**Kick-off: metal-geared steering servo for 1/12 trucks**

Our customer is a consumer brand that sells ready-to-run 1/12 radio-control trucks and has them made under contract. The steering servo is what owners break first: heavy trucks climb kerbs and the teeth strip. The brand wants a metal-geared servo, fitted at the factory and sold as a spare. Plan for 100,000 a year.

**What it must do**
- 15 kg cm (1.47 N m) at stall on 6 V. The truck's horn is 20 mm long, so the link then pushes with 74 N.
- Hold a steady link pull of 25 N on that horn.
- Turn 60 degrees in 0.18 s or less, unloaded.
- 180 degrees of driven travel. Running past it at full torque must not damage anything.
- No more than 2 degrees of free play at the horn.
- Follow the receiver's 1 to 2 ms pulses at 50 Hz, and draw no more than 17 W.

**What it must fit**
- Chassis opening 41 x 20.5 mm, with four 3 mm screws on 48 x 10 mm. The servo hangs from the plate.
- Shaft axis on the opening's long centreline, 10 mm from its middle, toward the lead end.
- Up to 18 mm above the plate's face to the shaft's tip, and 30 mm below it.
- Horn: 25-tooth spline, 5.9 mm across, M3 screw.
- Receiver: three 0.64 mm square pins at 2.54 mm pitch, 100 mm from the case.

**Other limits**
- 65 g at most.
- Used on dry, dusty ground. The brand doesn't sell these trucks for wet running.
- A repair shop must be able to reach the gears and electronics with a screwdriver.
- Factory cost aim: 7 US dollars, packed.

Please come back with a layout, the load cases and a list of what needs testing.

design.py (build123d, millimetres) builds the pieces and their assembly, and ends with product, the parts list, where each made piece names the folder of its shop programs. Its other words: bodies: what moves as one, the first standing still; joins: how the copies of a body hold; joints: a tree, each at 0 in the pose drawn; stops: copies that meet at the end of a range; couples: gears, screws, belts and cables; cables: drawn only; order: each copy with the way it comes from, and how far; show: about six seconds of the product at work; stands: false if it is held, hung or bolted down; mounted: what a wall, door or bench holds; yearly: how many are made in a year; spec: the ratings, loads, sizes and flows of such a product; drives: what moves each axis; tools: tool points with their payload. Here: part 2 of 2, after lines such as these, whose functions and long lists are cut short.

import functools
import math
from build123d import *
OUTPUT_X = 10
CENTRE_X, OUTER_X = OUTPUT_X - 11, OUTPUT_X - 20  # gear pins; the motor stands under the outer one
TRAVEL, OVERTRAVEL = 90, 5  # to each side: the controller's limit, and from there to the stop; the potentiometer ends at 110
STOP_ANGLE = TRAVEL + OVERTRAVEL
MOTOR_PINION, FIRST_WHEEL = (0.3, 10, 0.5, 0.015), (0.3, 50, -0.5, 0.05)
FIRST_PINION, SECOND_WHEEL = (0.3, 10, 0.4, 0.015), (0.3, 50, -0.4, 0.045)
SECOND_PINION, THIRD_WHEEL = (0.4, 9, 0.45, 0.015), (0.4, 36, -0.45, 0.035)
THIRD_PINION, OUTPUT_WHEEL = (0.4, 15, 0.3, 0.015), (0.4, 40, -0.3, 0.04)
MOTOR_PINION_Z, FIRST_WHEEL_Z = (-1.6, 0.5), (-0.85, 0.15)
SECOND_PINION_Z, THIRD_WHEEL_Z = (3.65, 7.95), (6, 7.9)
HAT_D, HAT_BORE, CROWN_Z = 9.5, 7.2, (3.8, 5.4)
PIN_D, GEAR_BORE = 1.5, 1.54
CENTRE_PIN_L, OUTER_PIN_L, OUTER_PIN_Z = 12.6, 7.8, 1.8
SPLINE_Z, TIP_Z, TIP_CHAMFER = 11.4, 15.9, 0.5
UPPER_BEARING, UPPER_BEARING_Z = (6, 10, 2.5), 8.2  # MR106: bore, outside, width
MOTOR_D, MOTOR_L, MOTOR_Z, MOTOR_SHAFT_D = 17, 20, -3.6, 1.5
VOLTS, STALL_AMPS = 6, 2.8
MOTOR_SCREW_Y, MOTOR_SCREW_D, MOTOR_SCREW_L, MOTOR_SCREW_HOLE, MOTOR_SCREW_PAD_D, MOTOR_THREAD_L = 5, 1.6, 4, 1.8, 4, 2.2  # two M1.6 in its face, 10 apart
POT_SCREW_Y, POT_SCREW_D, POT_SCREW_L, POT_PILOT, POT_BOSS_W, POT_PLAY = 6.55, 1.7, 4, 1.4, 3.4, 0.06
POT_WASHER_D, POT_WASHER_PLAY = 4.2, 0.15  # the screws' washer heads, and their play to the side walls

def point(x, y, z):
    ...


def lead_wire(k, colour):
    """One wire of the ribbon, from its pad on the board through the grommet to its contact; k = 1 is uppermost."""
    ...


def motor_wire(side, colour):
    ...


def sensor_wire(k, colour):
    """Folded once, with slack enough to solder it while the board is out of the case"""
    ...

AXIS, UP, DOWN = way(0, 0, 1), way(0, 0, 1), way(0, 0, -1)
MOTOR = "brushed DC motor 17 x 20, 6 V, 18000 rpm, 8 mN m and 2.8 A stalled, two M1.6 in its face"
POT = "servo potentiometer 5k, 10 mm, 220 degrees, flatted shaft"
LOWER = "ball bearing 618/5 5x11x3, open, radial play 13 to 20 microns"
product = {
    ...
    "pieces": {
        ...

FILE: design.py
        "Sensor screw": {"bought": f"washer-head tapping screw 1.7x4, head {POT_WASHER_D} across", "material": "steel", "finish": "zinc steel",
                         "threads": [{"male": True, "d": POT_SCREW_D, "pitch": -0.64, "from": [0, 0, 0], "to": [0, 0, -POT_SCREW_L]}]},
        **{name: {"bought": f"needle roller {PIN_D}x{length}, 100Cr6 hardened to 62 HRC and ground", "material": "steel", "finish": "steel"}
           for name, length in (("Centre pin", CENTRE_PIN_L), ("Outer pin", OUTER_PIN_L))},
        "Upper bearing outer ring": {"bought": "ball bearing MR106 6x10x2.5", "material": "steel", "finish": "steel", "grams": 0.4},
        "Upper bearing inner ring": {"bought": "ball bearing MR106 6x10x2.5", "material": "steel", "finish": "steel", "grams": 0.2},
        "Lower bearing outer ring": {"bought": LOWER, "material": "steel", "finish": "steel", "grams": 0.8},
        "Lower bearing inner ring": {"bought": LOWER, "material": "steel", "finish": "steel", "grams": 0.35},
        "Motor": {"bought": MOTOR, "material": "steel", "finish": "zinc steel", "grams": 18,
                  "threads": [{"male": False, "d": MOTOR_SCREW_D, "pitch": 0.35, "from": [0, y, 0], "to": [0, y, -MOTOR_THREAD_L]} for y in (-MOTOR_SCREW_Y, MOTOR_SCREW_Y)]},
        "Motor shaft": {"bought": MOTOR, "material": "steel", "finish": "steel", "grams": 0.33},
        "Potentiometer": {"bought": POT, "material": "plastic", "finish": "black plastic", "grams": 1.1},
        "Potentiometer shaft": {"bought": POT, "material": "steel", "finish": "steel", "grams": 0.6},
        "Plug": {"bought": "servo plug, 3-way keyed housing with crimp contacts, 2.54 pitch, 3 A", "material": "PA6", "finish": "black plastic", "grams": 0.2},
        "Plug contact": {"bought": "servo plug, 3-way keyed housing with crimp contacts, 2.54 pitch, 3 A", "material": "phosphor bronze", "finish": "gold", "grams": 0.07},
    },
    "bodies": {
        "frame": ["Middle case-1"],
        "output": ["Output gear-1", "Sensor key-1", "Upper bearing inner ring-1", "Lower bearing outer ring-1", "Potentiometer shaft-1"],
        "third gear": ["Third wheel-1", "Third pinion-1"],
        "second gear": ["Second wheel-1", "Second pinion-1"],
        "first gear": ["First wheel-1", "First pinion-1"],
        "rotor": ["Motor shaft-1", "Motor pinion-1"],
    },
    # The gear pins, the bearings' inner rings and the board are shut in by the case. The grease on teeth and pins is left out
    "joins": [
        ["Top cover-1", "Middle case-1", "press"],
        ["Label-1", "Top cover-1", "glue"],
        ["Motor pinion-1", "Motor shaft-1", "press"],
        ["First pinion-1", "First wheel-1", "press"],
        ["Second pinion-1", "Second wheel-1", "press"],
        ["Third pinion-1", "Third wheel-1", "press"],
        ["Sensor key-1", "Output gear-1", "press"],
        ["Potentiometer shaft-1", "Sensor key-1", "press"],
        ["Pin bush-1", "Middle case-1", "press"],
        ["Pin bush-2", "Top cover-1", "press"],
        ["Pin bush-3", "Top cover-1", "press"],
        ["Upper bearing outer ring-1", "Top cover-1", "press"],
        ["Lower bearing outer ring-1", "Output gear-1", "press"],
    ],
    "joints": [
        {"name": "output", "type": "hinge", "on": "frame", "moves": "output", "at": point(OUTPUT_X, 0, UPPER_BEARING_Z), "axis": AXIS, "range": [-TRAVEL, TRAVEL]},
        {"name": "third gear", "type": "hinge", "on": "frame", "moves": "third gear", "at": point(CENTRE_X, 0, THIRD_WHEEL_Z[0]), "axis": AXIS},
        {"name": "second gear", "type": "hinge", "on": "frame", "moves": "second gear", "at": point(OUTER_X, 0, CROWN_Z[1]), "axis": AXIS},
        {"name": "first gear", "type": "hinge", "on": "frame", "moves": "first gear", "at": point(CENTRE_X, 0, FIRST_WHEEL_Z[1]), "axis": AXIS},
        {"name": "rotor", "type": "hinge", "on": "frame", "moves": "rotor", "at": point(OUTER_X, 0, MOTOR_Z), "axis": AXIS},
    ],
    "stops": [{"joint": "output", "at": end, "between": ["Output gear-1", "Top cover-1"]} for end in (-STOP_ANGLE, STOP_ANGLE)],
    "couples": [
        {"follows": "third gear", "drive": "output", "ratio": -OUTPUT_WHEEL[1] / THIRD_PINION[1], "between": ["Third pinion-1", "Output gear-1"]},
        {"follows": "second gear", "drive": "third gear", "ratio": -THIRD_WHEEL[1] / SECOND_PINION[1], "between": ["Second pinion-1", "Third wheel-1"]},
        {"follows": "first gear", "drive": "second gear", "ratio": -SECOND_WHEEL[1] / FIRST_PINION[1], "between": ["First pinion-1", "Second wheel-1"]},
        {"follows": "rotor", "drive": "first gear", "ratio": -FIRST_WHEEL[1] / MOTOR_PINION[1], "between": ["Motor pinion-1", "First wheel-1"]},
    ],
    # Stalled: 7.1 mN m at the 2.48 A that bridge, fuse and shunt pass x 267 x 0.94 in each of four stages = 1.48 N m. Free: 18000 rpm / 267 = 405 degrees a second, less the gears' drag
    "drives": [{"joint": "output", "by": ["Motor-1", "Motor shaft-1"], "rated": 0.5, "peak": 1.47, "speed": 400, "brake": False}],
    "tools": [{"on": "Output gear-1", "at": point(OUTPUT_X + 20, 0, TIP_Z), "payload_kg": 2.5}],  # the lasting pull of a steering link, at the hole of a 20 mm horn that is sold apart
    # Rails: 6 V, 2.5 A stalled, from the receiver through the lead's red and black wires to J1; 3.3 V, 10 mA, from the regulator U2.
    # Motor: H-bridge Q1 to Q4, two red wires from the pads M1. It runs, coasts or brakes; no state of its two lines shorts the rail. It is braked before it is reversed.
    # Stall: U1 reads the shunt R10, holds the current to 2.7 A, and to 0.9 A after 2 s of stall; should it fail, the resettable fuse F1 in the motor's line trips.
    # Potentiometer: across 3.3 V, its wiper to the converter of U1, three wires from the pads RV1. Neutral and both limits are taught to U1 at the final test.
    # Demand: the lead's white wire, 1 to 2 ms at 50 Hz, to a timer of U1. There is no holding brake, fan or stop button: without supply there is no torque.
    # U1 is programmed through the pad TP1; its control program is left out
    # The lead is one ribbon, drawn as its three wires
    "cables": [
        lead_wire(1, "black"), lead_wire(0, "red"), lead_wire(-1, "white"),
        motor_wire(1, "red"), motor_wire(-1, "red"),
        sensor_wire(1, "black"), sensor_wire(0, "white"), sensor_wire(-1, "red"),
    ],
    # The case starts upside down, is set upright over the motor for all the gears, and is turned once more when the top cover's fit holds them in
    "order": [
        {"put": ["Middle case-1"]},
        {"put": ["Potentiometer-1", "Potentiometer shaft-1"], "from": DOWN, "travel": 35},
        {"put": ["Sensor screw-1", "Sensor screw-2"], "from": DOWN, "travel": 25},
        {"group": "motor", "steps": [{"put": ["Motor-1", "Motor shaft-1"]}, {"put": ["Motor pinion-1"], "from": UP, "travel": 6}]},
        {"put": ["@motor"], "from": DOWN, "travel": 28},
        {"put": ["Motor screw-1", "Motor screw-2"], "from": UP, "travel": 14},
        {"put": ["Pin bush-1"], "from": UP, "travel": 12},
        {"put": ["Centre pin-1", "Outer pin-1"], "from": UP, "travel": 14},
        {"group": "first gear", "steps": [{"put": ["First wheel-1"]}, {"put": ["First pinion-1"], "from": UP, "travel": 5}]},
        {"put": ["@first gear"], "from": UP, "travel": 14},
        {"group": "second gear", "steps": [{"put": ["Second wheel-1"]}, {"put": ["Second pinion-1"], "from": UP, "travel": 5}]},
        {"put": ["@second gear"], "from": UP, "travel": 12},
        {"group": "output gear", "steps": [{"put": ["Output gear-1"]}, {"put": ["Sensor key-1"], "from": DOWN, "travel": 8},
                                           {"put": ["Lower bearing outer ring-1", "Lower bearing inner ring-1"], "from": DOWN, "travel": 5}]},
        {"put": ["@output gear"], "from": UP, "travel": 12},
        {"group": "third gear", "steps": [{"put": ["Third wheel-1"]}, {"put": ["Third pinion-1"], "from": DOWN, "travel": 5}]},
        {"put": ["@third gear"], "from": UP, "travel": 16},
        {"group": "top cover", "steps": [{"put": ["Top cover-1"]}, {"put": ["Pin bush-2", "Pin bush-3"], "from": DOWN, "travel": 12},
                                         {"put": ["Upper bearing outer ring-1", "Upper bearing inner ring-1"], "from": DOWN, "travel": 13}]},
        {"put": ["@top cover"], "from": UP, "travel": 18},
        {"put": ["Control board-1"], "from": DOWN, "travel": 10},
        {"put": ["Grommet-1"], "from": DOWN, "travel": 8},
        {"put": ["Bottom cover-1"], "from": DOWN, "travel": 10},
        {"put": [f"Case screw-{n}" for n in range(1, 5)], "from": DOWN, "travel": 34},
        {"put": ["Label-1"], "from": UP, "travel": 8},
        {"put": ["Plug-1", "Plug contact-1", "Plug contact-2", "Plug contact-3"], "from": [0, 0, 1], "travel": 12},
    ],
    "show": [{"move": {"output": angle}, "seconds": seconds} for angle, seconds in ((45, 0.7), (-45, 1), (TRAVEL, 1.4), (-TRAVEL, 1.8), (0, 1.1))],
    "stands": False, "mounted": ["Top cover-1"],  # its tabs are screwed to the truck's chassis
    "spec": {
        "grams": 55,
        "volts": VOLTS, "watts": round(VOLTS * STALL_AMPS),
        "mates": [["Output gear-1", "M3"]],
        "work": [{"drive": "output", "by": "motor", "out": "output", "travel": 2 * TRAVEL, "newtons": 500, "rated": 1470}],
        "loads": [{"joint": "output", "newton_metres": 1.47}, {"on": "Output gear-1", "newtons": 74, "way": [0, 0, -1], "at": point(OUTPUT_X, 0, TIP_Z - 2)}],  # stalled, on a 20 mm horn
    },
}
